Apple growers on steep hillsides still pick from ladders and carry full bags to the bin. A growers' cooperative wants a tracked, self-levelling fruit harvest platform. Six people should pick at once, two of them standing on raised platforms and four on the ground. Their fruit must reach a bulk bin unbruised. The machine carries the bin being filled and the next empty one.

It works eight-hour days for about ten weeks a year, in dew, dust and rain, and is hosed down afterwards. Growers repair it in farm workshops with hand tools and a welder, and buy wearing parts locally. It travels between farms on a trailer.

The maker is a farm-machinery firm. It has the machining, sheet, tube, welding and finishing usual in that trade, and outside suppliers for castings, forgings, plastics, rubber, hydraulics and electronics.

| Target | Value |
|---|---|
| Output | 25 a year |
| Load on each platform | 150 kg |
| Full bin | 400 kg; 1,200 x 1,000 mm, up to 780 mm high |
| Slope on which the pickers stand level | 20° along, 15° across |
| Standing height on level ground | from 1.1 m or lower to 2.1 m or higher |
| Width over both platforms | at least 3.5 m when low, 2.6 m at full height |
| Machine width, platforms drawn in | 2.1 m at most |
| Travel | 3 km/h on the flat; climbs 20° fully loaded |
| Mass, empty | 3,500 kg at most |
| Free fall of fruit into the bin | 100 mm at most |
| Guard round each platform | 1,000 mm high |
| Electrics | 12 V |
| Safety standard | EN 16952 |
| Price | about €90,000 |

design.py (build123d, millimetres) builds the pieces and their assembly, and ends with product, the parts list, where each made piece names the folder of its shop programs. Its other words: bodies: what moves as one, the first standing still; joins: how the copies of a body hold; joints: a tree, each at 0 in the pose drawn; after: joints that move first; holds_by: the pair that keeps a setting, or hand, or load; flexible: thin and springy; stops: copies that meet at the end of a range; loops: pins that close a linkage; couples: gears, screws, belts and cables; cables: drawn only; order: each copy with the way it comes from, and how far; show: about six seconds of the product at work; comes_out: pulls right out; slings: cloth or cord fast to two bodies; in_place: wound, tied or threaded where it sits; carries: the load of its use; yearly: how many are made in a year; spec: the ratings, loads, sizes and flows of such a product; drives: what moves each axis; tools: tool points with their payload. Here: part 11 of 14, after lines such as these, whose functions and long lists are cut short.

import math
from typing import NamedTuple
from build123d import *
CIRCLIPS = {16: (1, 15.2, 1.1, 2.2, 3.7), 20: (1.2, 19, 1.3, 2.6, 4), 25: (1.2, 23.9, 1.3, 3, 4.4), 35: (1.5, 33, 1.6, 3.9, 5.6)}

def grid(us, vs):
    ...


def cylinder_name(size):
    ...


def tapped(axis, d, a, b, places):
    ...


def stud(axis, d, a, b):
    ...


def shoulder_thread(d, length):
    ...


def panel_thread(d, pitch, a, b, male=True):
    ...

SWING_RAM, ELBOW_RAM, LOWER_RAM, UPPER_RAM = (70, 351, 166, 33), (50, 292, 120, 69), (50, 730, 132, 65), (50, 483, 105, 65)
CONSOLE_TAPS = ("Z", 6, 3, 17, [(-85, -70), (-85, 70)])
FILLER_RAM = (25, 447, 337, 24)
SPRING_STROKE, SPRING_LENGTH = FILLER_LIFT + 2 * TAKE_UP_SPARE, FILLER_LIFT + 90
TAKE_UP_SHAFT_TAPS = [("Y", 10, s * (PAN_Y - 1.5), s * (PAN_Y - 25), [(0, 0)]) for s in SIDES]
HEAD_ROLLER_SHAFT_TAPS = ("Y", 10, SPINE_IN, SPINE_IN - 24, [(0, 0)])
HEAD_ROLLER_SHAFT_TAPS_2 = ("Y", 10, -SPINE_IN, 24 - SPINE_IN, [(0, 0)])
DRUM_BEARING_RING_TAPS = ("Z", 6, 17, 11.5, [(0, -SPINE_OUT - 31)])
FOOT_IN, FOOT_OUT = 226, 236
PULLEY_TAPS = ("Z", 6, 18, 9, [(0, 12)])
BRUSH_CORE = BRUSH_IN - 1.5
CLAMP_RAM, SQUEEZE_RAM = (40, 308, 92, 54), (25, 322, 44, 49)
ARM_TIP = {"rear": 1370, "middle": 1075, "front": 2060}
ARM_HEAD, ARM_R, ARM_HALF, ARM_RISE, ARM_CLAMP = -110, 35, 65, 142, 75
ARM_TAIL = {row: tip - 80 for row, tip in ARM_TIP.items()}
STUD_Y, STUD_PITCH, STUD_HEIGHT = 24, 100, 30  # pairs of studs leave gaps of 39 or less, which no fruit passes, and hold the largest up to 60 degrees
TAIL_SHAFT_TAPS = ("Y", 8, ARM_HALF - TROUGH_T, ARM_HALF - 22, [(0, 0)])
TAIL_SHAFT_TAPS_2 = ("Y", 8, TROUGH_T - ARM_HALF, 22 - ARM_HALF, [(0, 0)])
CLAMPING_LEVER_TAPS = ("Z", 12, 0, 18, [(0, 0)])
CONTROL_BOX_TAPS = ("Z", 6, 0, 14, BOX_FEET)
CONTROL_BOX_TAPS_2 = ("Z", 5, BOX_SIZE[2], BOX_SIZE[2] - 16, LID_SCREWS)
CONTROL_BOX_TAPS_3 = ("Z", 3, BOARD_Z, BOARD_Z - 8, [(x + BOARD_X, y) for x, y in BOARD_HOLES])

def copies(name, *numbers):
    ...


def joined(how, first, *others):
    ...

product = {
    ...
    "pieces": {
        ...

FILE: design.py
        "Knuckle head": {"folder": "knuckle_head", "material": "structural steel S355", "finish": "#45474d paint"},
        "Strap post": {"folder": "strap_post", "material": "structural steel S355", "finish": "#45474d paint"},
        "Knuckle strap": {"folder": "knuckle_strap", "material": "structural steel S355", "finish": "#45474d paint"},
        "Elbow strap": {"folder": "elbow_strap", "material": "structural steel S355", "finish": "#45474d paint"},
        "Link pin": {"folder": "link_pin", "material": "alloy steel 42CrMo4", "finish": "zinc steel"},
        "Lower lift cylinder barrel": {"bought": cylinder_name(LOWER_RAM), "material": "steel", "finish": "#f26a16 paint"},
        "Lower lift cylinder rod": {"bought": cylinder_name(LOWER_RAM), "material": "steel", "finish": "chrome"},
        "Pin 25x82": {"folder": "pin_25x82", "material": "alloy steel 42CrMo4", "finish": "zinc steel"},
        "Elbow web": {"folder": "elbow_web", "material": "structural steel S355", "finish": "#45474d paint"},
        "Elbow cheek": {"folder": "elbow_cheek", "material": "structural steel S355", "finish": "#45474d paint"},
        "Elbow front": {"folder": "elbow_front", "material": "structural steel S355", "finish": "#45474d paint"},
        "Elbow anchor": {"folder": "elbow_anchor", "material": "structural steel S355", "finish": "#45474d paint"},
        "Elbow cylinder barrel": {"bought": cylinder_name(ELBOW_RAM), "material": "steel", "finish": "#f26a16 paint"},
        "Elbow cylinder rod": {"bought": cylinder_name(ELBOW_RAM), "material": "steel", "finish": "chrome"},
        "Pin 25x105": {"folder": "pin_25x105", "material": "alloy steel 42CrMo4", "finish": "zinc steel"},
        "Pin 25x100": {"folder": "pin_25x100", "material": "alloy steel 42CrMo4", "finish": "zinc steel"},
        "Upper link": {"folder": "upper_link", "material": "structural steel S355", "finish": "#45474d paint"},
        "Deck floor": {"folder": "deck_floor", "material": "mild steel S235", "finish": "#f26a16 paint"},
        "Deck rim": {"folder": "deck_rim", "material": "mild steel S235", "finish": "#f26a16 paint"},
        "Deck sill": {"folder": "deck_sill", "material": "mild steel S235", "finish": "#f26a16 paint"},
        "Deck joist": {"folder": "deck_joist", "material": "mild steel S235", "finish": "#f26a16 paint"},
        "Rear deck post": {"folder": "rear_deck_post", "material": "mild steel S235", "finish": "#f26a16 paint"},
        "Front deck post": {"folder": "front_deck_post", "material": "mild steel S235", "finish": "#f26a16 paint"},
        "Deck rail": {"folder": "deck_rail", "material": "mild steel S235", "finish": "#f26a16 paint"},
        "Toe board": {"folder": "toe_board", "material": "mild steel S235", "finish": "#f26a16 paint"},
        "Deck cheek": {"folder": "deck_cheek", "material": "structural steel S355", "finish": "#45474d paint"},
        "Deck bracket back": {"folder": "deck_bracket_back", "material": "structural steel S355", "finish": "#45474d paint"},
        "Left guard rail": {"folder": "left_guard_rail", "material": "structural steel S355", "finish": "#45474d paint"},
        "Right guard rail": {"folder": "right_guard_rail", "material": "structural steel S355", "finish": "#45474d paint"},
        "Toe rail": {"folder": "toe_rail", "material": "structural steel S355", "finish": "#45474d paint"},
        "Knee rail": {"folder": "knee_rail", "material": "structural steel S355", "finish": "#45474d paint"},
        "Toe band": {"folder": "toe_band", "material": "structural steel S355", "finish": "#45474d paint"},
        "Guard lug": {"folder": "guard_lug", "material": "structural steel S355", "finish": "#45474d paint"},
        "Console tray": {"folder": "console_tray", "material": "structural steel S355", "finish": "#45474d paint"},
        "Bolt M10x55": {"bought": "ISO4017 M10x55", "finish": "zinc steel"},
        "Nut M10": {"bought": "ISO7040 M10", "finish": "zinc steel"},
        "Console": {"bought": "operator console with two joysticks, guard bars and stop button, CAN, 12 V, IP65", "material": "PA6",
            "finish": "#ecd95a plastic", "grams": 1900, "threads": [*tapped(*CONSOLE_TAPS)]},
        "Upper lift cylinder barrel": {"bought": cylinder_name(UPPER_RAM), "material": "steel", "finish": "#f26a16 paint"},
        "Upper lift cylinder rod": {"bought": cylinder_name(UPPER_RAM), "material": "steel", "finish": "chrome"},
        "Left spine side": {"folder": "left_spine_side", "material": "mild steel S235", "finish": "#f26a16 paint"},
        "Right spine side": {"folder": "right_spine_side", "material": "mild steel S235", "finish": "#f26a16 paint"},
        "Nut plate": {"folder": "nut_plate", "material": "mild steel S235", "finish": "#f26a16 paint"},
        "Belt bed": {"folder": "belt_bed", "material": "mild steel S235", "finish": "#f26a16 paint"},
        "Edge wheel boss": {"folder": "edge_wheel_boss", "material": "mild steel S235", "finish": "#f26a16 paint"},
        "Take-up rail": {"folder": "take_up_rail", "material": "mild steel S235", "finish": "#f26a16 paint"},
        "Spring seat": {"folder": "spring_seat", "material": "mild steel S235", "finish": "#f26a16 paint"},
        "Motor pad": {"folder": "motor_pad", "material": "mild steel S235", "finish": "#f26a16 paint"},
        "Bearing pad": {"folder": "bearing_pad", "material": "mild steel S235", "finish": "#f26a16 paint"},
        "Splice plate": {"folder": "splice_plate", "material": "mild steel S235", "finish": "#f26a16 paint"},
        "Belly pan": {"folder": "belly_pan", "material": "mild steel S235", "finish": "#f26a16 paint"},
        "Take-up pan": {"folder": "take_up_pan", "material": "mild steel S235", "finish": "#f26a16 paint"},
        "Pan end": {"folder": "pan_end", "material": "mild steel S235", "finish": "#f26a16 paint"},
        "Spine nose": {"folder": "spine_nose", "material": "mild steel S235", "finish": "#f26a16 paint"},
        "Edge wheel": {"folder": "edge_wheel", "material": "acetal (POM)", "finish": "black plastic"},
        "Nut M8": {"bought": "ISO7040 M8", "finish": "zinc steel"},
        "Take-up shaft": {"bought": "crowned conveyor roller 70 x 442, sealed ball bearings, shaft 20 tapped M10", "material": "steel", "finish": "zinc steel",
            "grams": 1100, "threads": [t for taps in TAKE_UP_SHAFT_TAPS for t in tapped(*taps)]},
        "Take-up roller": {"bought": "crowned conveyor roller 70 x 442, sealed ball bearings, shaft 20 tapped M10", "material": "steel", "finish": "zinc steel",
            "grams": 1400},
        "Take-up slide": {"folder": "take_up_slide", "material": "acetal (POM)", "finish": "black plastic"},
        "Take-up axle": {"folder": "take_up_axle", "material": "stainless steel 304", "finish": "stainless steel"},
        "Wheel spacer": {"folder": "wheel_spacer", "material": "mild steel S235", "finish": "zinc steel"},
        "Jack lug": {"folder": "jack_lug", "material": "mild steel S235", "finish": "zinc steel"},
        "Jack collar": {"folder": "jack_collar", "material": "mild steel S235", "finish": "zinc steel"},
        "Bolt M8x45": {"bought": "ISO4017 M8x45", "finish": "zinc steel"},
        "Gas spring tube": {"bought": f"gas spring 10/22, stroke {SPRING_STROKE}, 500 N, with M8 studs", "material": "steel", "finish": "#1d1e21 paint",
            "grams": 600, "threads": [stud("X", 8, 0, -22)]},
        "Gas spring rod": {"bought": f"gas spring 10/22, stroke {SPRING_STROKE}, 500 N, with M8 studs", "material": "steel", "finish": "chrome",
            "grams": 460, "threads": [stud("X", 8, SPRING_LENGTH, SPRING_LENGTH + 16)]},
        "Head cheek": {"folder": "head_cheek", "material": "mild steel S235", "finish": "zinc steel"},
        "Bend wheel boss": {"folder": "bend_wheel_boss", "material": "mild steel S235", "finish": "zinc steel"},
        "Head tie": {"folder": "head_tie", "material": "mild steel S235", "finish": "zinc steel"},
        "Guide seat": {"folder": "guide_seat", "material": "mild steel S235", "finish": "zinc steel"},
        "Rail shim": {"folder": "rail_shim", "material": "mild steel S235", "finish": "zinc steel"},
        "Filler guide": {"folder": "filler_guide", "material": "aluminium 6063-T6", "finish": "aluminium"},
        "Washer M8": {"bought": "ISO7089 M8", "finish": "zinc steel"},
        "Stage rail": {"folder": "stage_rail", "material": "aluminium 6063-T6", "finish": "aluminium"},
        "Wear strip": {"bought": "wear strip 16 x 12 x 540, PE-UHMW, drilled and counterbored", "material": "HDPE", "finish": "black plastic", "grams": 95},
        "Right stage plate": {"folder": "right_stage_plate", "material": "structural steel S355", "finish": "zinc steel"},
        "Left stage plate": {"folder": "left_stage_plate", "material": "structural steel S355", "finish": "zinc steel"},
        "Rope sheave": {"bought": "sheave 55 x 9.5 for 3 mm wire rope, self-lubricating bore 12", "material": "steel", "finish": "zinc steel", "grams": 130},
        "Rope stud": {"bought": "swaged stud M5 of a 3 mm wire rope, 7 x 19 stainless, breaks at 5 kN", "material": "stainless steel 316", "finish": "stainless steel",
            "grams": 6, "threads": [stud("Z", 5, 0, 8)]},
        "Rope anchor": {"folder": "rope_anchor", "material": "structural steel S355", "finish": "zinc steel"},
        "Filler cylinder boss": {"folder": "filler_cylinder_boss", "material": "mild steel S235", "finish": "zinc steel"},
        "Head roller shaft": {"bought": "crowned conveyor roller 100 x 450, sealed ball bearings, shaft 20 with M10 ends", "material": "steel", "finish": "zinc steel",
            "grams": 1300, "threads": [*tapped(*HEAD_ROLLER_SHAFT_TAPS), *tapped(*HEAD_ROLLER_SHAFT_TAPS_2)]},
        "Head roller": {"bought": "crowned conveyor roller 100 x 450, sealed ball bearings, shaft 20 with M10 ends", "material": "steel", "finish": "zinc steel", "grams": 3200},
        "Curtain roller shaft": {"bought": "spring roller 50 x 470 for a roll-up cover, 60 N over 700 of travel, shaft 20 tapped M10", "material": "steel", "finish": "zinc steel",
            "grams": 1300, "threads": tapped(*HEAD_ROLLER_SHAFT_TAPS) + tapped(*HEAD_ROLLER_SHAFT_TAPS_2)},
        "Curtain roller": {"bought": "spring roller 50 x 470 for a roll-up cover, 60 N over 700 of travel, shaft 20 tapped M10", "material": "aluminium", "finish": "#f26a16 paint",
            "grams": 700},
        "Bend wheel": {"folder": "bend_wheel", "material": "acetal (POM)", "finish": "black plastic"},
        "Wheel shield": {"folder": "wheel_shield", "material": "mild steel S235", "finish": "#f26a16 paint"},
        "Shoulder screw 20x25": {"bought": "shoulder screw ISO 7379 20 x 25, 12.9", "material": "steel", "finish": "zinc steel", "threads": [shoulder_thread(20, 25)]},
        "Drum shell": {"folder": "drum_shell", "material": "mild steel S235", "finish": "zinc steel"},
        "Drum hub": {"folder": "drum_hub", "material": "mild steel S235", "finish": "zinc steel"},
        "Belt motor": {"bought": "orbital hydraulic motor 80 cm3, SAE A flange, 25 keyed shaft, 80 N m at its relief valve's 70 bar", "material": "cast iron",
            "finish": "#1d1e21 paint", "grams": 5200},
        "Belt motor shaft": {"bought": "orbital hydraulic motor 80 cm3, SAE A flange, 25 keyed shaft, 80 N m at its relief valve's 70 bar", "material": "steel",
            "finish": "steel", "grams": 500},
        "Key": {"bought": "parallel key DIN 6885 B 8 x 7 x 32", "material": "steel C45", "finish": "steel"},
        "Drum bearing": {"bought": "two-bolt flange bearing of the 205 size, bore 25, holes 16 at 99", "material": "cast iron", "finish": "#2f4f8f paint", "grams": 535},
        "Drum bearing ring": {"bought": "two-bolt flange bearing of the 205 size, bore 25, holes 16 at 99", "material": "bearing steel", "finish": "steel",
            "grams": 86, "threads": [*tapped(*DRUM_BEARING_RING_TAPS)]},
        "Drum stub": {"folder": "drum_stub", "material": "steel C45", "finish": "zinc steel"},
        "Set screw M10x25": {"bought": "ISO4026 M10x25", "finish": "zinc steel"},
        "Washer M12": {"bought": "ISO7089 M12", "finish": "zinc steel"},
        "Foot cheek": {"folder": "foot_cheek", "material": "mild steel S235", "finish": "#178a80 paint"},
        "Foot beam": {"folder": "foot_beam", "material": "mild steel S235", "finish": "#178a80 paint"},
        "Bar block": {"folder": "bar_block", "material": "mild steel S235", "finish": "#178a80 paint"},
        "Lower curtain bar": {"folder": "lower_curtain_bar", "material": "mild steel S235", "finish": "#178a80 paint"},
        "Foot tie": {"folder": "foot_tie", "material": "mild steel S235", "finish": "#178a80 paint"},
        "Filler bar": {"folder": "filler_bar", "material": "aluminium 6063-T6", "finish": "aluminium"},
        "Flanged bush 20x23x10": {"bought": "flanged bush, bronze, ISO 4379, 20 x 23 x 10", "material": "phosphor bronze", "finish": "bronze"},
        "Foot roller": {"folder": "foot_roller", "material": "acetal (POM)", "finish": "black plastic"},
        "Filler brush": {"bought": "cylinder brush 240 x 430, soft nylon, core with 20 bore and set screw collars", "material": "PA6",
            "finish": "#1f55c8 plastic", "grams": 2600, "threads": [*tapped("Z", 8, 22, 10, grid((0,), (6 - FOOT_IN, FOOT_IN - 6)))]},
        "Foot shaft": {"folder": "foot_shaft", "material": "steel C45", "finish": "zinc steel"},
        "Pulley": {"bought": "round belt pulley 44, bore 20, with set screw", "material": "aluminium", "finish": "aluminium",
            "grams": 70, "threads": [*tapped(*PULLEY_TAPS)]},
        "Set screw M8x12": {"bought": "ISO4026 M8x12", "finish": "zinc steel"},
        "Set screw M6x8": {"bought": "ISO4026 M6x8", "finish": "zinc steel"},
        "Brush belt": {"bought": "round belt 6 x 820, polyurethane", "material": "TPU", "finish": "#178a80 plastic", "grams": 30},
        "Guard spacer": {"folder": "guard_spacer", "material": "mild steel S235", "finish": "zinc steel"},

        "Belt guard": {"folder": "belt_guard", "material": "mild steel S235", "finish": "#f26a16 paint"},
        "Level flap": {"folder": "level_flap", "material": "mild steel S235", "finish": "#178a80 paint"},
        "Flap pad": {"folder": "flap_pad", "material": "foam", "finish": "#178a80 rubber"},
        "Level sensor": {"bought": "inductive proximity switch M12 x 1, 12 V, PNP, with plug", "material": "brass", "finish": "nickel",
            "grams": 30, "threads": [panel_thread(12, 1, 0, -9.5)]},
        "Shoulder screw 12x3": {"bought": "shoulder screw ISO 7379 12 x 3, 12.9", "material": "steel", "finish": "zinc steel", "threads": [shoulder_thread(12, 3)]},
        "Thin nut M10": {"bought": "ISO4035 M10", "finish": "zinc steel"},
        "Wave belt": {"bought": "wave belt 420 wide, soft polyurethane waves 60 high on cross-stiff coated fabric, closed by a hinged lace", "material": "TPU",
            "finish": "#6a5a24 rubber", "grams": 16000},
        "Filler cylinder barrel": {"bought": cylinder_name(FILLER_RAM), "material": "steel", "finish": "#c9ccd0 paint"},
        "Filler cylinder rod": {"bought": cylinder_name(FILLER_RAM), "material": "steel", "finish": "chrome"},
        "Curtain": {"folder": "curtain", "material": "fabric", "finish": "#f26a16 fabric"},
        "Spine edging": {"folder": "spine_edging", "material": "foam", "finish": "#2a2a2d rubber"},
        "Bridge": {"folder": "bridge", "material": "structural steel S355", "finish": "zinc steel"},
        "Bridge shim": {"folder": "bridge_shim", "material": "mild steel S235", "finish": "zinc steel"},
        "Apron tray": {"folder": "apron_tray", "material": "mild steel S235", "finish": "zinc steel"},
        "Apron rib": {"folder": "apron_rib", "material": "mild steel S235", "finish": "zinc steel"},
        "Apron": {"folder": "apron", "material": "foam", "finish": "#178a80 rubber"},
        "Dowel pin 12x24": {"bought": "hardened dowel pin 12 m6 x 24, steel, ISO 8734", "material": "hardened steel, 60 HRC", "finish": "ground steel"},
        "Brush bracket": {"folder": "brush_bracket", "material": "mild steel S235", "finish": "zinc steel"},
        "Spine brush": {"bought": "cylinder brush 190 x 350, soft nylon, core with 12 bore and set screw collars", "material": "PA6",
            "finish": "#1f55c8 plastic", "grams": 1550, "threads": [*tapped("Z", 8, 18, 6, grid((0,), (5.5 - BRUSH_CORE, BRUSH_CORE - 5.5)))]},
        "Bush 12x14x6": {"bought": "bush, bronze, ISO 4379, 12 x 14 x 6", "material": "phosphor bronze", "finish": "bronze"},
        "Brush journal": {"folder": "brush_journal", "material": "steel C45", "finish": "zinc steel"},
        "Gear motor": {"bought": "worm gear motor 12 V 40 W, 45:1, 60 rpm, 4 N m, 12 mm shaft", "material": "aluminium", "finish": "zinc steel", "grams": 1700},
        "Gear motor shaft": {"bought": "worm gear motor 12 V 40 W, 45:1, 60 rpm, 4 N m, 12 mm shaft", "material": "steel", "finish": "steel", "grams": 180},
        "Cap screw M6x65": {"bought": "ISO4762 M6x65", "finish": "zinc steel"},
        "Saddle": {"folder": "saddle", "material": "structural steel S355", "finish": "zinc steel"},
        "Clamp pivot boss": {"folder": "clamp_pivot_boss", "material": "mild steel S235", "finish": "zinc steel"},
        "Clamp cylinder boss": {"folder": "clamp_cylinder_boss", "material": "structural steel S355", "finish": "zinc steel"},
        "Clamp tube": {"folder": "clamp_tube", "material": "mild steel S235", "finish": "zinc steel"},
        "Clamp arm": {"folder": "clamp_arm", "material": "mild steel S235", "finish": "zinc steel"},
        "Clamp arm boss": {"folder": "clamp_arm_boss", "material": "mild steel S235", "finish": "zinc steel"},
        "Clamp hub": {"folder": "clamp_hub", "material": "mild steel S235", "finish": "zinc steel"},
        "Post fork": {"folder": "post_fork", "material": "mild steel S235", "finish": "zinc steel"},
        "Fork sleeve": {"folder": "fork_sleeve", "material": "mild steel S235", "finish": "zinc steel"},
        "Shim ring 16": {"bought": "pack of shim rings DIN 988 16 x 22, 2 thick", "material": "steel", "finish": "steel"},
        "Shim ring 20": {"bought": "pack of shim rings DIN 988 20 x 28, 2.5 thick", "material": "steel", "finish": "steel"},
        "Squeeze anchor": {"folder": "squeeze_anchor", "material": "mild steel S235", "finish": "zinc steel"},
        "Bell post": {"folder": "bell_post", "material": "mild steel S235", "finish": "zinc steel"},
        "Bell stub": {"folder": "bell_stub", "material": "mild steel S235", "finish": "zinc steel"},
        "Bell bracket": {"folder": "bell_bracket", "material": "mild steel S235", "finish": "zinc steel"},
        "Bell": {"folder": "bell", "material": "mild steel S235", "finish": "zinc steel"},
        "Bell brace": {"folder": "bell_brace", "material": "mild steel S235", "finish": "zinc steel"},
        "Squeeze lug": {"folder": "squeeze_lug", "material": "mild steel S235", "finish": "zinc steel"},
        "Bell tongue": {"folder": "bell_tongue", "material": "mild steel S235", "finish": "zinc steel"},
        "Bell facing": {"folder": "bell_facing", "material": "rubber EPDM", "finish": "#2a2a2d rubber"},
        "Pin 16x67": {"folder": "pin_16x67", "material": "alloy steel 42CrMo4", "finish": "zinc steel"},
        "Pin 20x70": {"folder": "pin_20x70", "material": "alloy steel 42CrMo4", "finish": "zinc steel"},
        "Circlip 16": {"bought": "shaft circlip DIN 471 %g x %g, groove %g x %g" % (16, *CIRCLIPS[16][:3]), "material": "spring steel",
            "finish": "blackened spring steel", "flexible": True},
        "Circlip 20": {"bought": "shaft circlip DIN 471 %g x %g, groove %g x %g" % (20, *CIRCLIPS[20][:3]), "material": "spring steel",
            "finish": "blackened spring steel", "flexible": True},
        "Squeeze cylinder barrel": {"bought": cylinder_name(SQUEEZE_RAM), "material": "steel", "finish": "zinc steel"},
        "Squeeze cylinder rod": {"bought": cylinder_name(SQUEEZE_RAM), "material": "steel", "finish": "chrome"},
        "Shoulder screw 20x30": {"bought": "shoulder screw ISO 7379 20 x 30, 12.9", "material": "steel", "finish": "zinc steel", "threads": [shoulder_thread(20, 30)]},
        "Clamp cylinder barrel": {"bought": cylinder_name(CLAMP_RAM), "material": "steel", "finish": "#f26a16 paint"},
        "Clamp cylinder rod": {"bought": cylinder_name(CLAMP_RAM), "material": "steel", "finish": "chrome"},
        "Shoulder screw 20x55": {"bought": "shoulder screw ISO 7379 20 x 55, 12.9", "material": "steel", "finish": "zinc steel", "threads": [shoulder_thread(20, 55)]},
        "Bin rail": {"folder": "bin_rail", "material": "mild steel S235", "finish": "zinc steel"},
        "Rail horn": {"folder": "rail_horn", "material": "mild steel S235", "finish": "zinc steel"},
        "Rail crossbar": {"folder": "rail_crossbar", "material": "mild steel S235", "finish": "zinc steel"},
        "Rail bow": {"folder": "rail_bow", "material": "mild steel S235", "finish": "zinc steel"},
        "Rail nose": {"folder": "rail_nose", "material": "mild steel S235", "finish": "zinc steel"},
        "Rail axle": {"folder": "rail_axle", "material": "mild steel S235", "finish": "zinc steel"},
        "Rail fin": {"folder": "rail_fin", "material": "mild steel S235", "finish": "zinc steel"},
        "Mast foot": {"folder": "mast_foot", "material": "mild steel S235", "finish": "zinc steel"},
        "Rear mast": {"folder": "rear_mast", "material": "mild steel S235", "finish": "zinc steel"},
        "Front mast": {"folder": "front_mast", "material": "mild steel S235", "finish": "zinc steel"},
        "Rail wheel": {"bought": "wheel 160 x 36, rubber on a spoked plastic centre, plain bore 16", "material": "PA6", "finish": "#4a4a4e plastic", "grams": 450},
        "Shoulder screw 16x40": {"bought": "shoulder screw ISO 7379 16 x 40, 12.9", "material": "steel", "finish": "zinc steel", "threads": [shoulder_thread(16, 40)]},
        "Friction disc": {"folder": "friction_disc", "material": "phenolic laminate", "finish": "brown plastic"},
        "Nut M16": {"bought": "ISO7040 M16", "finish": "zinc steel"},
        "Arm yoke": {"folder": "arm_yoke", "material": "structural steel S355", "finish": "zinc steel"},
        "Yoke cheek": {"folder": "yoke_cheek", "material": "mild steel S235", "finish": "zinc steel"},
        "Strut boss": {"folder": "strut_boss", "material": "mild steel S235", "finish": "zinc steel"},
        "Strut bar": {"folder": "strut_bar", "material": "mild steel S235", "finish": "zinc steel"},
        "Strut tube": {"bought": "gas spring 10/22, stroke 130, 367 closed, 1100 N, with eyes of 12", "material": "steel", "finish": "#1d1e21 paint", "grams": 330},
        "Strut rod": {"bought": "gas spring 10/22, stroke 130, 367 closed, 1100 N, with eyes of 12", "material": "steel", "finish": "chrome", "grams": 190},
        "Rear trough": {"folder": "rear_trough", "material": "galvanised steel DX51D", "finish": "zinc steel"},
        "Rear arm bed": {"folder": "rear_arm_bed", "material": "galvanised steel DX51D", "finish": "zinc steel"},
        "Middle trough": {"folder": "middle_trough", "material": "galvanised steel DX51D", "finish": "zinc steel"},
        "Middle arm bed": {"folder": "middle_arm_bed", "material": "galvanised steel DX51D", "finish": "zinc steel"},
        "Front trough": {"folder": "front_trough", "material": "galvanised steel DX51D", "finish": "zinc steel"},
        "Front arm bed": {"folder": "front_arm_bed", "material": "galvanised steel DX51D", "finish": "zinc steel"},
        "Arm end": {"folder": "arm_end", "material": "galvanised steel DX51D", "finish": "zinc steel"},
        "Arm spacer": {"folder": "arm_spacer", "material": "mild steel S235", "finish": "zinc steel"},
        "Clamp sleeve": {"folder": "clamp_sleeve", "material": "mild steel S235", "finish": "zinc steel"},
        "Arm pad": {"folder": "arm_pad", "material": "mild steel S235", "finish": "zinc steel"},
        "Arm handle": {"folder": "arm_handle", "material": "mild steel S235", "finish": "zinc steel"},
        "Arm roller": {"folder": "arm_roller", "material": "acetal (POM)", "finish": "white plastic"},
        "Tail shaft": {"bought": "conveyor roller 70 x 120, sealed ball bearings, shaft 20 with M8 ends", "material": "steel", "finish": "zinc steel",
            "grams": 280, "threads": [*tapped(*TAIL_SHAFT_TAPS), *tapped(*TAIL_SHAFT_TAPS_2)]},
        "Tail roller": {"bought": "conveyor roller 70 x 120, sealed ball bearings, shaft 20 with M8 ends", "material": "PVC", "finish": "white plastic", "grams": 260},
        "Rear arm belt": {"bought": f"laced studded belt 110 x {round(2*(ARM_TAIL['rear']-ARM_HEAD+math.pi*ARM_R),-1):.0f}, pairs of studs {STUD_HEIGHT} high, polyurethane on fabric",
            "material": "TPU", "finish": "#3b93a8 rubber", "grams": round(ARM_TIP["rear"] * 1.1)},
        "Rear arm edging": {"bought": f"EPDM edging strip 52 x 5, {2*ARM_TIP['rear']+230} long", "material": "rubber EPDM", "finish": "#2a2a2d rubber"},
        "Middle arm belt": {"bought": f"laced studded belt 110 x {round(2*(ARM_TAIL['middle']-ARM_HEAD+math.pi*ARM_R),-1):.0f}, pairs of studs {STUD_HEIGHT} high, polyurethane on fabric",
            "material": "TPU", "finish": "#3b93a8 rubber", "grams": round(ARM_TIP["middle"] * 1.1)},
        "Middle arm edging": {"bought": f"EPDM edging strip 52 x 5, {2*ARM_TIP['middle']+230} long", "material": "rubber EPDM", "finish": "#2a2a2d rubber"},
        "Front arm belt": {"bought": f"laced studded belt 110 x {round(2*(ARM_TAIL['front']-ARM_HEAD+math.pi*ARM_R),-1):.0f}, pairs of studs {STUD_HEIGHT} high, polyurethane on fabric",
            "material": "TPU", "finish": "#3b93a8 rubber", "grams": round(ARM_TIP["front"] * 1.1)},
        "Front arm edging": {"bought": f"EPDM edging strip 52 x 5, {2*ARM_TIP['front']+230} long", "material": "rubber EPDM", "finish": "#2a2a2d rubber"},
        "Arm lining": {"folder": "arm_lining", "material": "phenolic laminate", "finish": "brown plastic"},
        "Shoulder screw 12x10": {"bought": "shoulder screw ISO 7379 12 x 10, 12.9", "material": "steel", "finish": "zinc steel", "threads": [shoulder_thread(12, 10)]},
        "Carriage bolt": {"bought": "carriage bolt M12 x 160, DIN 603, class 8.8, zinc plated", "material": "steel", "finish": "zinc steel",
            "grams": 160, "threads": [stud("Z", 12, -124, -160)]},
        "Clamping lever": {"bought": "flat adjustable clamping lever M12, tapped, lever 120 mm, steel", "material": "steel", "finish": "#1d1e21 paint",
            "grams": 230, "threads": [*tapped(*CLAMPING_LEVER_TAPS)]},
        "Set screw M8x20": {"bought": "ISO4026 M8x20", "finish": "zinc steel"},
        "Box bracket": {"folder": "box_bracket", "material": "mild steel S235", "finish": "zinc steel"},
        "Control box": {"bought": "enclosure 400 x 190 x 90, polycarbonate, IP66, drilled", "material": "PC", "finish": "#e9e9e4 plastic",
            "grams": 900, "threads": [*tapped(*CONTROL_BOX_TAPS), *tapped(*CONTROL_BOX_TAPS_2), *tapped(*CONTROL_BOX_TAPS_3)]},
        "Driver board": {"folder": "driver_board", "material": "FR4", "finish": "green"},
        "Cap screw M3x8": {"bought": "ISO4762 M3x8", "finish": "zinc steel"},
        "Cable gland": {"bought": "nylon cable gland M20 x 1.5, for cables of 7 to 13", "material": "PA6", "finish": "light grey plastic",
            "grams": 12, "threads": [panel_thread(20, 1.5, 0, -10)]},
        "Panel nut M20x1.5": {"bought": "panel nut M20 x 1.5", "material": "PA6", "finish": "black plastic", "threads": [panel_thread(20, 1.5, 0, 6, False)]},
        "Box lid": {"bought": "lid of the enclosure 400 x 190, polycarbonate, with gasket, drilled", "material": "PC", "finish": "#f1f1ec plastic", "grams": 320},
        "Toggle switch": {"bought": "toggle switch with rubber boot, 12 V 15 A, 12 mm panel hole", "material": "PA6", "finish": "black plastic",
            "grams": 25, "threads": [panel_thread(12, 1, 8, -4)]},
        "Panel nut M12x1": {"bought": "panel nut M12 x 1", "material": "brass", "finish": "black plastic", "threads": [panel_thread(12, 1, 0, 3, False)]},
        "Stop button": {"bought": "emergency stop, 40 mm mushroom, 22.3 hole, 2 NC, 12 V 10 A", "material": "PA6", "finish": "#d8232a plastic",
            "grams": 70, "threads": [panel_thread(22, 1.5, 0, -14)]},
        "Cap screw M5x16": {"bought": "ISO4762 M5x16", "finish": "zinc steel"},
    },
    "bodies": {
        "frame": [],
        "right bogie 1": [*copies("Track roller shaft", 5, 6), *copies("Bogie plate", 1, 2), *copies("Washer M16", 1, 2, 3, 4), *copies("Bolt M16x35", 1, 2, 3, 4),
            "Pin 25x224-1", "Circlip 25-1"],
        "right bogie 2": [*copies("Track roller shaft", 7, 8), *copies("Bogie plate", 3, 4), *copies("Washer M16", 5, 6, 7, 8), *copies("Bolt M16x35", 5, 6, 7, 8),
            "Pin 25x224-2", "Circlip 25-2"],
        "left bogie 1": [*copies("Track roller shaft", 9, 10), *copies("Bogie plate", 5, 6), *copies("Washer M16", 9, 10, 11, 12), *copies("Bolt M16x35", 9, 10, 11, 12),
            "Pin 25x224-3", "Circlip 25-3"],
        "left bogie 2": [*copies("Track roller shaft", 11, 12), *copies("Bogie plate", 7, 8), *copies("Washer M16", 13, 14, 15, 16),
            *copies("Bolt M16x35", 13, 14, 15, 16), "Pin 25x224-4", "Circlip 25-4"],
        "right roller 1": ["Track roller-1"],
        "right roller 6": ["Track roller-2"],
        "left roller 1": ["Track roller-3"],
        "left roller 6": ["Track roller-4"],
        "right roller 2": ["Track roller-5"],
        "right roller 3": ["Track roller-6"],
        "right roller 4": ["Track roller-7"],
        "right roller 5": ["Track roller-8"],
        "left roller 2": ["Track roller-9"],
        "left roller 3": ["Track roller-10"],
        "left roller 4": ["Track roller-11"],
        "left roller 5": ["Track roller-12"],
        "right idler slide": ["Idler yoke-1", *copies("Idler slide", 1, 2), "Idler shaft-1", *copies("Shoulder screw 20x30", 1, 2), "Track tensioner rod-1", "Circlip 25-7"],
        "left idler slide": ["Idler yoke-2", *copies("Idler slide", 3, 4), "Idler shaft-2", *copies("Shoulder screw 20x30", 3, 4), "Track tensioner rod-2", "Circlip 25-8"],
        "right idler": ["Idler-1"],
        "left idler": ["Idler-2"],
        "right sprocket": ["Drive hub-1", "Sprocket-1", *copies("Cap screw M12x35", 1, 2, 3, 4, 5, 6)],
        "left sprocket": ["Drive hub-2", "Sprocket-2", *copies("Cap screw M12x35", 7, 8, 9, 10, 11, 12)],
        "door": ["Door-1", "Hour meter-1", "Panel nut M52x1.5-1", "Battery isolator-1", "Panel nut M22x1.5-1", "Door catch-1", "Panel nut M19x1-1",
            *copies("Hinge flap", 1, 2), *copies("Tapping screw 4.8x13", 15, 16, 17, 18)],
        "door cam": ["Lock plug-1", "Door cam-1", "Button screw M5x8-5"],
        "hood nose": ["Hood nose-1", *copies("Latch keeper", 1, 2), *copies("Cap screw M5x16", 1, 2, 3, 4), *copies("Nut M5", 1, 2, 3, 4)],
        "right latch": ["Latch lever-1"],
        "left latch": ["Latch lever-2"],
        "roll frame": ["Roll beam-1", *copies("Roll beam end", 1, 2), *copies("Roll boss", 1, 2), *copies("Pitch ear", 1, 2), "Ear floor-1", "Ear roof-1",
            "Pitch tube-1", *copies("Pitch anchor stub", 1, 2), *copies("Pitch anchor", 1, 2, 3, 4), *copies("Hose arm cheek", 1, 2), *copies("Hose arm tie", 1, 2, 3),
            *copies("Roll lug", 1, 2), *copies("Flanged bush 40x46x50", 1, 2, 3, 4), *copies("Pin 35x71", 2, 3, 4), *copies("Circlip 35", 2, 3, 4),
            *copies("Hose arm web", 1, 2)],
        "roll barrel": ["Roll cylinder barrel-1"],
        "roll rod": ["Roll cylinder rod-1"],
        "pitch frame": [*copies("Upright", 1, 2), *copies("Frame tie", 1, 2, 3), "Valve plate-1", *copies("Pitch lug", 1, 2, 3, 4),
            *copies("Carrier cylinder lug", 1, 2, 3, 4), *copies("Carrier pivot lug", 1, 2), *copies("Pitch pivot lug", 1, 2), *copies("Swing anchor", 1, 2),
            *copies("Lower outrigger", 1, 2), *copies("Upper outrigger", 1, 2), *copies("Outrigger web", 1, 2), *copies("Outrigger gusset", 1, 2),
            *copies("Upright rib", 1, 2), "Pitch shaft-1", *copies("Shaft cap", 3, 4, 5, 6),
            *copies("Bolt M12x25", 3, 4, 5, 6, 9, 10, 11, 12, 13, 14, 15, 16, 17, 18, 19, 20), "Valve bank-1", *copies("Bolt M8x16", 11, 12, 13, 14, 15, 16),
            "Controller-1", "Inclinometer-1", *copies("Cap screw M6x12", 1, 2, 3, 4), *copies("Pin 35x71", 5, 6), *copies("Circlip 35", 5, 6),
            *copies("Carrier pin", 1, 2), *copies("Pin cap", 1, 2), *copies("Bolt M10x20", 7, 8, 25, 26, 27, 28), *copies("Pin 25x58", 1, 2, 5, 6),
            *copies("Circlip 25", 9, 10, 13, 14), *copies("King pin", 1, 2), "Left spine side-1", "Right spine side-1", "Belt bed-1", *copies("Edge wheel boss", 1, 2),
            *copies("Take-up rail", 1, 2, 3, 4), *copies("Spring seat", 1, 2), "Motor pad-1", "Bearing pad-1", *copies("Splice plate", 1, 2), "Belly pan-1",
            "Spine nose-1", *copies("Button screw M5x8", 10, 11, 12, 13, 14, 15, 16, 17, 18, 19, 20, 21, 22, 23, 24, 25), *copies("Shoulder screw 16x40", 1, 2, 3, 4),
            *copies("Nut M8", 1, 2, 7, 8), *copies("Gas spring tube", 1, 2), *copies("Head cheek", 1, 2), *copies("Bend wheel boss", 1, 2),
            "Head tie-1", *copies("Guide seat", 1, 2, 3, 4), *copies("Rail shim", 1, 2, 3, 4, 5, 6, 7, 8), *copies("Washer M8", 1, 2, 3, 4, 5, 6, 7, 8),
            *copies("Bolt M8x45", 5, 6, 7, 8, 9, 10, 11, 12), *copies("Rope stud", 1, 2), *copies("Jack lug", 1, 2, 3, 4), *copies("Nut M8", 3, 4, 5, 6),
            *copies("Bolt M8x45", 1, 2, 3, 4), *copies("Jack collar", 1, 2), *copies("Cap screw M10x30", 7, 8), *copies("Bridge shim", 1, 2, 3, 4, 5, 6, 7, 8, 9, 10),
            *copies("Shim ring 20", 1, 2, 3, 4), *copies("Filler guide", 1, 2, 3, 4), "Filler cylinder boss-2", "Head roller shaft-1", *copies("Wheel shield", 1, 2),
            *copies("Button screw M5x8", 26, 27, 28, 29), *copies("Shoulder screw 20x25", 1, 2, 3), "Belt motor-1", "Drum bearing-1", *copies("Bolt M12x35", 13, 14, 15, 16),
            *copies("Washer M12", 1, 2), "Wave belt-1", *copies("Spine edging", 1, 2),
            *copies("Dowel pin 12x24", 1, 2, 3, 4, 5, 6), *copies("Saddle", 1, 2), *copies("Clamp pivot boss", 1, 2), *copies("Clamp cylinder boss", 1, 2),
            *copies("Shoulder screw 20x30", 5, 6), *copies("Shoulder screw 20x55", 1, 2), "Bin rail-1", *copies("Rail horn", 1, 2), "Rail crossbar-1",
            *copies("Rail bow", 1, 2), *copies("Rail nose", 1, 2), "Rail axle-1", *copies("Rail fin", 1, 2), *copies("Mast foot", 1, 2), "Rear mast-1", "Front mast-1",
            *copies("Bolt M10x20", 29, 30, 31, 32), *copies("Friction disc", 1, 2, 3, 4, 5, 6), *copies("Nut M16", 1, 2, 3, 4, 5, 6),
            *copies("Bolt M16x50", 1, 2, 3, 4, 5, 6), "Box bracket-1", *copies("Bolt M8x20", 22, 23), "Control box-1", "Driver board-1",
            *copies("Cap screw M3x8", 1, 2, 3, 4, 5, 6), *copies("Cable gland", 1, 2, 3, 4), *copies("Panel nut M20x1.5", 1, 2, 3, 4), "Box lid-1",
            *copies("Toggle switch", 1, 2, 3, 4, 5, 6, 7, 8, 9, 10, 11), *copies("Panel nut M12x1", 1, 2, 3, 4, 5, 6, 7, 8, 9, 10, 11), "Stop button-1",
            "Panel nut M22x1.5-2", *copies("Bolt M6x16", 25, 26, 27, 28), *copies("Cap screw M5x16", 21, 22, 23, 24), *copies("Bolt M16x30", 9, 10, 11, 12, 13, 14, 15, 16),
            *copies("Bolt M16x35", 17, 18, 19, 20, 21, 22, 23, 24), "Curtain roller shaft-1", "Take-up pan-1", "Pan end-1", "Take-up shaft-1",
            *copies("Nut plate", 1, 2, 3, 4, 5, 6, 7, 8, 9, 10, 11, 12, 13, 14, 15, 16),
            *copies("Bolt M12x35", 17, 18, 19, 20, 21, 22, 23, 24, 25, 26, 27, 28, 29, 30, 31, 32, 33, 34, 35, 36), *copies("Bridge", 1, 2, 3, 4, 5),
            *copies("Apron tray", 1, 2, 3), *copies("Apron rib", 1, 2, 3, 4, 5, 6), *copies("Apron", 1, 2, 3), *copies("Brush bracket", 1, 2, 3, 4, 5, 6),
            *copies("Bush 12x14x6", 1, 2, 3), *copies("Gear motor", 1, 2, 3), *copies("Cap screw M6x65", 1, 2, 3, 4, 5, 6), *copies("Set screw M10x25", 2, 3)],
        "right pitch barrel": ["Pitch cylinder barrel-1"],
        "left pitch barrel": ["Pitch cylinder barrel-2"],
        "right pitch rod": ["Pitch cylinder rod-1"],
        "left pitch rod": ["Pitch cylinder rod-2"],
        "carrier": [*copies("Carrier cheek", 1, 2, 3, 4), *copies("Carrier sole", 1, 2), *copies("Link boss", 1, 2), "Carrier tie-1", "Ring plate-1",
            *copies("Bush 25x28x84", 1, 2), "Slew drive-1", *copies("Bolt M12x35", 1, 2, 3, 4, 5, 6), *copies("Pin 25x58", 3, 4), *copies("Circlip 25", 11, 12)],
        "turntable": ["Slew ring-1", "Turntable disc-1", *copies("Fork tie", 1, 2), *copies("Fork", 1, 2), *copies("Bin stop", 1, 2),
            *copies("Bolt M12x35", 7, 8, 9, 10, 11, 12)],
        "right carrier barrel": ["Carrier cylinder barrel-1"],
        "left carrier barrel": ["Carrier cylinder barrel-2"],
        "right carrier rod": ["Carrier cylinder rod-1"],
        "left carrier rod": ["Carrier cylinder rod-2"],
        "right post": ["King tube-1", *copies("Post cheek", 1, 2), *copies("Swing lever", 1, 2), *copies("Flanged bush 40x46x50", 5, 6), "Pin 25x58-7", "Circlip 25-15",
            *copies("Link pin", 1, 2), *copies("Pin cap", 3, 4), *copies("Bolt M10x20", 9, 10), *copies("Cap screw M6x12", 5, 6)],
        "left post": ["King tube-2", *copies("Post cheek", 3, 4), *copies("Swing lever", 3, 4), *copies("Flanged bush 40x46x50", 7, 8), "Pin 25x58-8", "Circlip 25-16",
            *copies("Link pin", 5, 6), *copies("Pin cap", 7, 8), *copies("Bolt M10x20", 13, 14), *copies("Cap screw M6x12", 9, 10)],
        "right swing barrel": ["Swing cylinder barrel-1"],
        "left swing barrel": ["Swing cylinder barrel-2"],
        "right swing rod": ["Swing cylinder rod-1"],
        "left swing rod": ["Swing cylinder rod-2"],
        "right lower main link": ["Lower link-1", *copies("Link boss", 3, 4), "Hose guard-1", *copies("Closing plate", 1, 2),
            *copies("Bush 25x28x84", 3, 4), "Pin 25x82-3", "Circlip 25-19"],
        "right lower top link": ["Lower link-2", *copies("Link boss", 5, 6), *copies("Bush 25x28x84", 5, 6), "Pin 25x82-1", "Circlip 25-17"],
        "left lower main link": ["Lower link-3", *copies("Link boss", 7, 8), "Hose guard-2", *copies("Closing plate", 3, 4),
            *copies("Bush 25x28x84", 7, 8), "Pin 25x82-4", "Circlip 25-20"],
        "left lower top link": ["Lower link-4", *copies("Link boss", 9, 10), *copies("Bush 25x28x84", 9, 10), "Pin 25x82-2", "Circlip 25-18"],
        "right knuckle": [*copies("Knuckle cheek", 1, 2), "Knuckle back-1", "Knuckle foot-1", "Knuckle head-1", "Strap post-1", "Knuckle strap-1", *copies("Link pin", 3, 4),
            *copies("Pin cap", 5, 6), *copies("Bolt M10x20", 11, 12), "King pin-3", "Shaft cap-7", "Bolt M12x25-7", "Pin 25x100-1", "Circlip 25-23",
            *copies("Cap screw M6x12", 7, 8), "Bolt M8x16-17"],
        "left knuckle": [*copies("Knuckle cheek", 3, 4), "Knuckle back-2", "Knuckle foot-2", "Knuckle head-2", "Strap post-2", "Knuckle strap-2", *copies("Link pin", 7, 8),
            *copies("Pin cap", 9, 10), *copies("Bolt M10x20", 15, 16), "King pin-4", "Shaft cap-8", "Bolt M12x25-8", "Pin 25x100-2", "Circlip 25-24",
            *copies("Cap screw M6x12", 11, 12), "Bolt M8x16-18"],
        "right lower lift barrel": ["Lower lift cylinder barrel-1"],
        "left lower lift barrel": ["Lower lift cylinder barrel-2"],
        "right lower lift rod": ["Lower lift cylinder rod-1"],
        "left lower lift rod": ["Lower lift cylinder rod-2"],
        "right elbow": ["King tube-3", *copies("Elbow web", 1, 2), *copies("Elbow cheek", 1, 2), "Elbow front-1", "Elbow anchor-1", "Strap post-3", "Elbow strap-1",
            *copies("Flanged bush 40x46x50", 9, 10), "Pin 25x105-1", "Circlip 25-21", *copies("Link pin", 9, 10), *copies("Pin cap", 11, 12),
            *copies("Bolt M10x20", 17, 18), *copies("Cap screw M6x12", 17, 18)],
        "left elbow": ["King tube-4", *copies("Elbow web", 3, 4), *copies("Elbow cheek", 3, 4), "Elbow front-2", "Elbow anchor-2", "Strap post-4", "Elbow strap-2",
            *copies("Flanged bush 40x46x50", 11, 12), "Pin 25x105-2", "Circlip 25-22", *copies("Link pin", 13, 14), *copies("Pin cap", 15, 16),
            *copies("Bolt M10x20", 21, 22), *copies("Cap screw M6x12", 21, 22)],
        "right elbow barrel": ["Elbow cylinder barrel-1"],
        "left elbow barrel": ["Elbow cylinder barrel-2"],
        "right elbow rod": ["Elbow cylinder rod-1"],
        "left elbow rod": ["Elbow cylinder rod-2"],
        "right upper main link": ["Upper link-1", *copies("Link boss", 11, 12), *copies("Bush 25x28x84", 11, 12), "Pin 25x82-5", "Circlip 25-25"],
        "right upper top link": ["Upper link-2", *copies("Link boss", 13, 14), *copies("Bush 25x28x84", 13, 14), "Pin 25x82-7", "Circlip 25-27"],
        "left upper main link": ["Upper link-3", *copies("Link boss", 15, 16), *copies("Bush 25x28x84", 15, 16), "Pin 25x82-6", "Circlip 25-26"],
        "left upper top link": ["Upper link-4", *copies("Link boss", 17, 18), *copies("Bush 25x28x84", 17, 18), "Pin 25x82-8", "Circlip 25-28"],
        "right deck": ["Deck floor-1", "Deck rim-1", "Deck sill-1", *copies("Deck joist", 1, 2, 3), "Rear deck post-1", "Front deck post-1", *copies("Deck rail", 1, 2),
            "Toe board-1", *copies("Deck cheek", 1, 2), "Deck bracket back-1", "Right guard rail-1", "Toe rail-1", "Knee rail-1", "Toe band-1",
            *copies("Guard lug", 1, 2, 3, 4), "Console tray-1", *copies("Bolt M10x55", 1, 2, 3, 4), *copies("Nut M10", 1, 2, 3, 4), "Console-1",
            *copies("Cap screw M6x12", 13, 14, 19, 20), *copies("Link pin", 11, 12), *copies("Pin cap", 13, 14), *copies("Bolt M10x20", 19, 20)],
        "left deck": ["Deck floor-2", "Deck rim-2", "Deck sill-2", *copies("Deck joist", 4, 5, 6), "Rear deck post-2", "Front deck post-2", *copies("Deck rail", 3, 4),
            "Toe board-2", *copies("Deck cheek", 3, 4), "Deck bracket back-2", "Left guard rail-1", "Toe rail-2", "Knee rail-2", "Toe band-2",
            *copies("Guard lug", 5, 6, 7, 8), "Console tray-2", *copies("Bolt M10x55", 5, 6, 7, 8), *copies("Nut M10", 5, 6, 7, 8), "Console-2",
            *copies("Cap screw M6x12", 15, 16, 23, 24), *copies("Link pin", 15, 16), *copies("Pin cap", 17, 18), *copies("Bolt M10x20", 23, 24)],
        "right upper lift barrel": ["Upper lift cylinder barrel-1"],
        "left upper lift barrel": ["Upper lift cylinder barrel-2"],
        "right upper lift rod": ["Upper lift cylinder rod-1"],
        "left upper lift rod": ["Upper lift cylinder rod-2"],
        "right edge wheel 1": ["Edge wheel-1"],
        "left edge wheel 1": ["Edge wheel-2"],
        "right edge wheel 2": ["Edge wheel-3"],
        "left edge wheel 2": ["Edge wheel-4"],
        "take-up": [*copies("Take-up slide", 1, 2), *copies("Gas spring rod", 1, 2), "Take-up axle-1", "Wheel spacer-1", *copies("Set screw M8x20", 1, 2)],
        "take-up roller": ["Take-up roller-1"],
        "head roller": ["Head roller-1"],
        "curtain roller": ["Curtain roller-1"],
        "right bend wheel": ["Bend wheel-1"],
        "left bend wheel": ["Bend wheel-2"],
        "drum": ["Drum shell-1", *copies("Drum hub", 1, 2), "Belt motor shaft-1", "Key-1", "Drum bearing ring-1", "Drum stub-1", "Set screw M6x8-1",
            *copies("Set screw M10x25", 4, 5)],
        "right stage": [*copies("Stage rail", 1, 2), *copies("Wear strip", 1, 2, 3, 4), *copies("Cap screw M5x16", 5, 6, 7, 8, 9, 10, 11, 12), "Right stage plate-1",
            *copies("Bolt M6x16", 9, 10, 11, 12, 13, 14, 15, 16), "Shoulder screw 12x10-1"],
        "left stage": [*copies("Stage rail", 3, 4), *copies("Wear strip", 5, 6, 7, 8), *copies("Cap screw M5x16", 13, 14, 15, 16, 17, 18, 19, 20), "Left stage plate-1",
            *copies("Bolt M6x16", 17, 18, 19, 20, 21, 22, 23, 24), "Shoulder screw 12x10-2", "Filler cylinder boss-1", "Shoulder screw 20x25-4"],
        "filler barrel": ["Filler cylinder barrel-1"],
        "filler rod": ["Filler cylinder rod-1"],
        "right sheave": ["Rope sheave-1"],
        "left sheave": ["Rope sheave-2"],
        "filler foot": [*copies("Foot cheek", 1, 2), "Foot beam-1", *copies("Bar block", 1, 2), "Lower curtain bar-1", "Foot tie-1", *copies("Rail shim", 9, 10, 11, 12),
            *copies("Filler bar", 1, 2), *copies("Bolt M8x45", 13, 14, 15, 16), *copies("Rope anchor", 1, 2), *copies("Bolt M8x20", 20, 21), *copies("Rope stud", 3, 4),
            *copies("Flanged bush 20x23x10", 1, 2, 3, 4), "Brush belt-1", *copies("Guard spacer", 1, 2), "Belt guard-1", *copies("Bolt M8x45", 17, 18),
            "Curtain-1", "Level sensor-1", *copies("Shoulder screw 12x3", 1, 2, 3, 4), *copies("Thin nut M10", 1, 2, 3, 4), *copies("Tapping screw 4.8x13", 19, 20, 21, 22)],
        "foot roller": ["Foot roller-1", "Foot shaft-1", "Pulley-1", "Set screw M8x12-1", "Set screw M6x8-2"],
        "brush": ["Filler brush-1", "Foot shaft-2", "Pulley-2", *copies("Set screw M8x12", 2, 3), "Set screw M6x8-3"],
        "flap": ["Level flap-1", "Flap pad-1"],
        "rear brush": ["Spine brush-1", "Brush journal-1", "Gear motor shaft-1", *copies("Set screw M8x12", 4, 5)],
        "middle brush": ["Spine brush-2", "Brush journal-2", "Gear motor shaft-2", *copies("Set screw M8x12", 6, 7)],
        "front brush": ["Spine brush-3", "Brush journal-3", "Gear motor shaft-3", *copies("Set screw M8x12", 8, 9)],
        "clamp": ["Clamp tube-1", *copies("Clamp arm", 1, 2), *copies("Clamp arm boss", 1, 2), *copies("Clamp hub", 1, 2), *copies("Post fork", 1, 2, 3, 4),
            *copies("Fork sleeve", 1, 2), *copies("Shim ring 16", 1, 2, 3, 4),
            *copies("Pin 16x67", 1, 2), *copies("Circlip 16", 1, 2), *copies("Shoulder screw 20x55", 3, 4), *copies("Squeeze anchor", 1, 2, 3, 4),
            *copies("Pin 20x70", 1, 3), *copies("Circlip 20", 1, 3)],
        "right bell": ["Bell post-1", *copies("Bell stub", 1, 2), "Bell-1", "Bell brace-1", "Bell tongue-1", "Bell facing-1", *copies("Squeeze lug", 1, 2),
            "Bell bracket-1", "Pin 20x70-2", "Circlip 20-2"],
        "left bell": ["Bell post-2", *copies("Bell stub", 3, 4), "Bell-2", "Bell brace-2", "Bell tongue-2", "Bell facing-2", *copies("Squeeze lug", 3, 4), "Pin 20x70-4",
            "Bell bracket-2", "Circlip 20-4"],
        "right squeeze barrel": ["Squeeze cylinder barrel-1"],
        "left squeeze barrel": ["Squeeze cylinder barrel-2"],
        "right squeeze rod": ["Squeeze cylinder rod-1"],
        "left squeeze rod": ["Squeeze cylinder rod-2"],
        "right clamp barrel": ["Clamp cylinder barrel-1"],
        "left clamp barrel": ["Clamp cylinder barrel-2"],
        "right clamp rod": ["Clamp cylinder rod-1"],
        "left clamp rod": ["Clamp cylinder rod-2"],
        "right rail wheel": ["Rail wheel-1"],
        "left rail wheel": ["Rail wheel-2"],
        "right rear yoke": ["Arm yoke-1", *copies("Yoke cheek", 1, 2)],
        "left rear yoke": ["Arm yoke-2", *copies("Yoke cheek", 3, 4)],
        "right middle yoke": ["Arm yoke-3", *copies("Yoke cheek", 5, 6)],
        "left middle yoke": ["Arm yoke-4", *copies("Yoke cheek", 7, 8)],
        "right front yoke": ["Arm yoke-5", *copies("Yoke cheek", 9, 10), *copies("Strut boss", 1, 2), *copies("Shoulder screw 12x10", 15, 17)],
        "left front yoke": ["Arm yoke-6", *copies("Yoke cheek", 11, 12), *copies("Strut boss", 3, 4), *copies("Shoulder screw 12x10", 19, 21)],
        "right rear arm": ["Rear trough-1", "Rear arm bed-1", "Arm end-1", "Arm spacer-1", "Clamp sleeve-1", *copies("Arm pad", 1, 2), *copies("Arm handle", 1, 2),
            "Bush 12x14x6-4", "Tail shaft-1", *copies("Bolt M8x16", 19, 20), "Rear arm belt-1", "Rear arm edging-1", *copies("Arm lining", 1, 2),
            *copies("Shoulder screw 12x10", 3, 4), "Carriage bolt-1", "Washer M12-3", "Clamping lever-1", "Gear motor-4", *copies("Cap screw M6x65", 7, 8)],
        "left rear arm": ["Rear trough-2", "Rear arm bed-2", "Arm end-2", "Arm spacer-2", "Clamp sleeve-2", *copies("Arm pad", 3, 4), *copies("Arm handle", 3, 4),
            "Bush 12x14x6-5", "Tail shaft-2", *copies("Bolt M8x16", 21, 22), "Rear arm belt-2", "Rear arm edging-2", *copies("Arm lining", 3, 4),
            *copies("Shoulder screw 12x10", 5, 6), "Carriage bolt-2", "Washer M12-4", "Clamping lever-2", "Gear motor-5", *copies("Cap screw M6x65", 9, 10)],
        "right middle arm": ["Middle trough-1", "Middle arm bed-1", "Arm end-3", "Arm spacer-3", "Clamp sleeve-3", *copies("Arm pad", 5, 6), *copies("Arm handle", 5, 6),
            "Bush 12x14x6-6", "Tail shaft-3", *copies("Bolt M8x16", 23, 24), "Middle arm belt-1", "Middle arm edging-1", *copies("Arm lining", 5, 6),
            *copies("Shoulder screw 12x10", 7, 8), "Carriage bolt-3", "Washer M12-5", "Clamping lever-3", "Gear motor-6", *copies("Cap screw M6x65", 11, 12)],
        "left middle arm": ["Middle trough-2", "Middle arm bed-2", "Arm end-4", "Arm spacer-4", "Clamp sleeve-4", *copies("Arm pad", 7, 8), *copies("Arm handle", 7, 8),
            "Bush 12x14x6-7", "Tail shaft-4", *copies("Bolt M8x16", 25, 26), "Middle arm belt-2", "Middle arm edging-2", *copies("Arm lining", 7, 8),
            *copies("Shoulder screw 12x10", 9, 10), "Carriage bolt-4", "Washer M12-6", "Clamping lever-4", "Gear motor-7", *copies("Cap screw M6x65", 13, 14)],
        "right front arm": ["Front trough-1", "Front arm bed-1", "Arm end-5", "Arm spacer-5", "Clamp sleeve-5", *copies("Arm pad", 9, 10), *copies("Arm handle", 9, 10),
            "Bush 12x14x6-8", "Tail shaft-5", *copies("Bolt M8x16", 27, 28), "Front arm belt-1", "Front arm edging-1", *copies("Arm lining", 9, 10),
            *copies("Shoulder screw 12x10", 11, 12, 16, 18), "Carriage bolt-5", "Washer M12-7", "Clamping lever-5", "Gear motor-8", *copies("Cap screw M6x65", 15, 16),
            "Strut bar-1"],
        "left front arm": ["Front trough-2", "Front arm bed-2", "Arm end-6", "Arm spacer-6", "Clamp sleeve-6", *copies("Arm pad", 11, 12), *copies("Arm handle", 11, 12),
            "Bush 12x14x6-9", "Tail shaft-6", *copies("Bolt M8x16", 29, 30), "Front arm belt-2", "Front arm edging-2", *copies("Arm lining", 11, 12),
            *copies("Shoulder screw 12x10", 13, 14, 20, 22), "Carriage bolt-6", "Washer M12-8", "Clamping lever-6", "Gear motor-9", *copies("Cap screw M6x65", 17, 18),
            "Strut bar-2"],
        "right rear roller": ["Arm roller-1", "Gear motor shaft-4", "Set screw M8x20-3"],
        "left rear roller": ["Arm roller-2", "Gear motor shaft-5", "Set screw M8x20-4"],
        "right middle roller": ["Arm roller-3", "Gear motor shaft-6", "Set screw M8x20-5"],
        "left middle roller": ["Arm roller-4", "Gear motor shaft-7", "Set screw M8x20-6"],
        "right front roller": ["Arm roller-5", "Gear motor shaft-8", "Set screw M8x20-7"],
        "left front roller": ["Arm roller-6", "Gear motor shaft-9", "Set screw M8x20-8"],
        "right rear tail": ["Tail roller-1"],
        "left rear tail": ["Tail roller-2"],
        "right middle tail": ["Tail roller-3"],
        "left middle tail": ["Tail roller-4"],
        "right front tail": ["Tail roller-5"],
        "left front tail": ["Tail roller-6"],
        "right front strut 1 barrel": ["Strut tube-1"],
        "right front strut 1 rod": ["Strut rod-1"],
        "right front strut 2 barrel": ["Strut tube-2"],
        "right front strut 2 rod": ["Strut rod-2"],
        "left front strut 1 barrel": ["Strut tube-3"],
        "left front strut 1 rod": ["Strut rod-3"],
        "left front strut 2 barrel": ["Strut tube-4"],
        "left front strut 2 rod": ["Strut rod-4"],
    },
    # The welds are MAG fillet and butt welds. Screws without a lock nut go in with thread locker, which isn't listed as a join
    "joins": [
        *joined("weld", "Cross member-1", "Chassis floor-1", "Right frame rail-1", "Left frame rail-1", *copies("Inner beam wall", 1, 2)),
        *joined("weld", "Cross member-2", *copies("Chassis floor", 1, 2), "Right frame rail-1", "Left frame rail-1", "Front bearing plate-1",
            *copies("Roll anchor", 1, 2), *copies("Inner beam wall", 1, 2)),
        *joined("weld", "Cross member-3", "Chassis floor-2", "Right frame rail-1", "Left frame rail-1", "Engine tray-1", *copies("Inner beam wall", 1, 2)),
        *joined("weld", "Chassis floor-1", *copies("Inner beam wall", 1, 2)),
        *joined("weld", "Chassis floor-2", *copies("Inner beam wall", 1, 2)),
        *joined("weld", "Right frame rail-1", "Rear bearing plate-1", "Front bearing plate-1", "Engine tray-1", "Bumper-1"),
        *joined("weld", "Left frame rail-1", "Rear bearing plate-1", "Front bearing plate-1", *copies("Roll anchor", 1, 2), "Engine tray-1", "Bumper-1"),
        *joined("weld", "Front bearing plate-1", "Engine tray-1"),
        *joined("weld", "Engine tray-1", "Bumper-1"),
        *joined("weld", "Motor cradle-1", "Inner beam wall-1", "Cross member-1"),
        *joined("weld", "Motor cradle-2", "Inner beam wall-2", "Cross member-1"),
        *joined("weld", "Nose runner-1", "Right frame rail-1"),
        *joined("weld", "Nose runner-2", "Left frame rail-1"),
        *joined("weld", "Inner beam wall-1", "Beam top-1", *copies("Beam bulkhead", 1, 2), *copies("Bogie boss", 1, 2), *copies("Roller pad", 2, 4),
            *copies("Idler guide", 3, 4)),
        *joined("weld", "Inner beam wall-2", "Beam top-2", *copies("Beam bulkhead", 3, 4), *copies("Bogie boss", 3, 4), *copies("Roller pad", 5, 7),
            *copies("Idler guide", 5, 6)),
        *joined("weld", "Outer beam wall-1", "Beam top-1", *copies("Beam bulkhead", 1, 2), *copies("Bogie boss", 1, 2), *copies("Roller pad", 1, 3),
            *copies("Idler guide", 1, 2)),
        *joined("weld", "Outer beam wall-2", "Beam top-2", *copies("Beam bulkhead", 3, 4), *copies("Bogie boss", 3, 4), *copies("Roller pad", 6, 8),
            *copies("Idler guide", 7, 8)),
        *joined("weld", "Beam top-1", *copies("Beam bulkhead", 1, 2), "Grease lug-1"),
        *joined("weld", "Beam top-2", *copies("Beam bulkhead", 3, 4), "Grease lug-2"),
        *joined("weld", "Idler yoke-1", *copies("Idler slide", 1, 2)),
        *joined("weld", "Idler yoke-2", *copies("Idler slide", 3, 4)),
        *joined("weld", "Right running board-1", *copies("Step hanger", 1, 2), *copies("Tank cleat", 1, 2, 3, 4)),
        *joined("weld", "Left running board-1", *copies("Step hanger", 3, 4), *copies("Tank cleat", 5, 6, 7, 8)),
        *joined("weld", "Step-1", *copies("Step hanger", 1, 2)),
        *joined("weld", "Step-2", *copies("Step hanger", 3, 4)),
        *joined("weld", "Foot plate-1", "Foot plate edge-1", "Foot plate bearer-1", *copies("Ladder stile", 1, 2)),
        *joined("weld", "Foot plate-2", "Foot plate edge-2", "Foot plate bearer-2", *copies("Ladder stile", 3, 4)),
        *joined("weld", "Foot plate edge-1", "Foot plate bearer-1"),
        *joined("weld", "Foot plate edge-2", "Foot plate bearer-2"),
        *joined("weld", "Ladder stile-1", *copies("Ladder rung", 1, 2), "Ladder top rail-1"),
        *joined("weld", "Ladder stile-2", *copies("Ladder rung", 1, 2), "Ladder top rail-1"),
        *joined("weld", "Ladder stile-3", *copies("Ladder rung", 3, 4), "Ladder top rail-2"),
        *joined("weld", "Ladder stile-4", *copies("Ladder rung", 3, 4), "Ladder top rail-2"),
        *joined("weld", "Ladder top rail-1", *copies("Rail cap", 1, 2)),
        *joined("weld", "Ladder top rail-2", *copies("Rail cap", 3, 4)),
        *joined("weld", "Oil tank shell-1", *copies("Oil tank end", 1, 2), "Oil tank lid-1", "Oil tank stand-1", "Oil tank rib-1", "Oil tank leg-1", "Suction spigot-1",
            "Drain boss-1"),
        *joined("weld", "Oil tank end-1", "Oil tank lid-1"),
        *joined("weld", "Oil tank end-2", "Oil tank lid-1"),
        *joined("weld", "Rear hood band-1", "Hood back-1"),
        *joined("weld", "Roll beam-1", *copies("Roll beam end", 1, 2), *copies("Pitch ear", 1, 2), "Ear floor-1", *copies("Pitch anchor stub", 1, 2),
            *copies("Hose arm cheek", 1, 2), *copies("Hose arm web", 1, 2)),
        *joined("weld", "Roll beam end-1", "Roll boss-1"),
        *joined("weld", "Roll beam end-2", "Roll boss-2"),
        *joined("weld", "Pitch ear-1", "Ear floor-1", "Ear roof-1", "Pitch tube-1"),
        *joined("weld", "Pitch ear-2", "Ear floor-1", "Ear roof-1", "Pitch tube-1"),
        *joined("weld", "Pitch anchor stub-1", *copies("Pitch anchor", 1, 2)),
        *joined("weld", "Pitch anchor stub-2", *copies("Pitch anchor", 3, 4)),
        *joined("weld", "Hose arm cheek-1", *copies("Hose arm tie", 1, 2, 3), *copies("Hose arm web", 1, 2)),
        *joined("weld", "Hose arm cheek-2", *copies("Hose arm tie", 1, 2, 3), *copies("Roll lug", 1, 2), *copies("Hose arm web", 1, 2)),
        *joined("weld", "Upright-1", *copies("Frame tie", 1, 2, 3), "Valve plate-1", "Lower outrigger-1", "Upper outrigger-1", "Outrigger web-1", "Outrigger gusset-1",
            "Upright rib-1"),
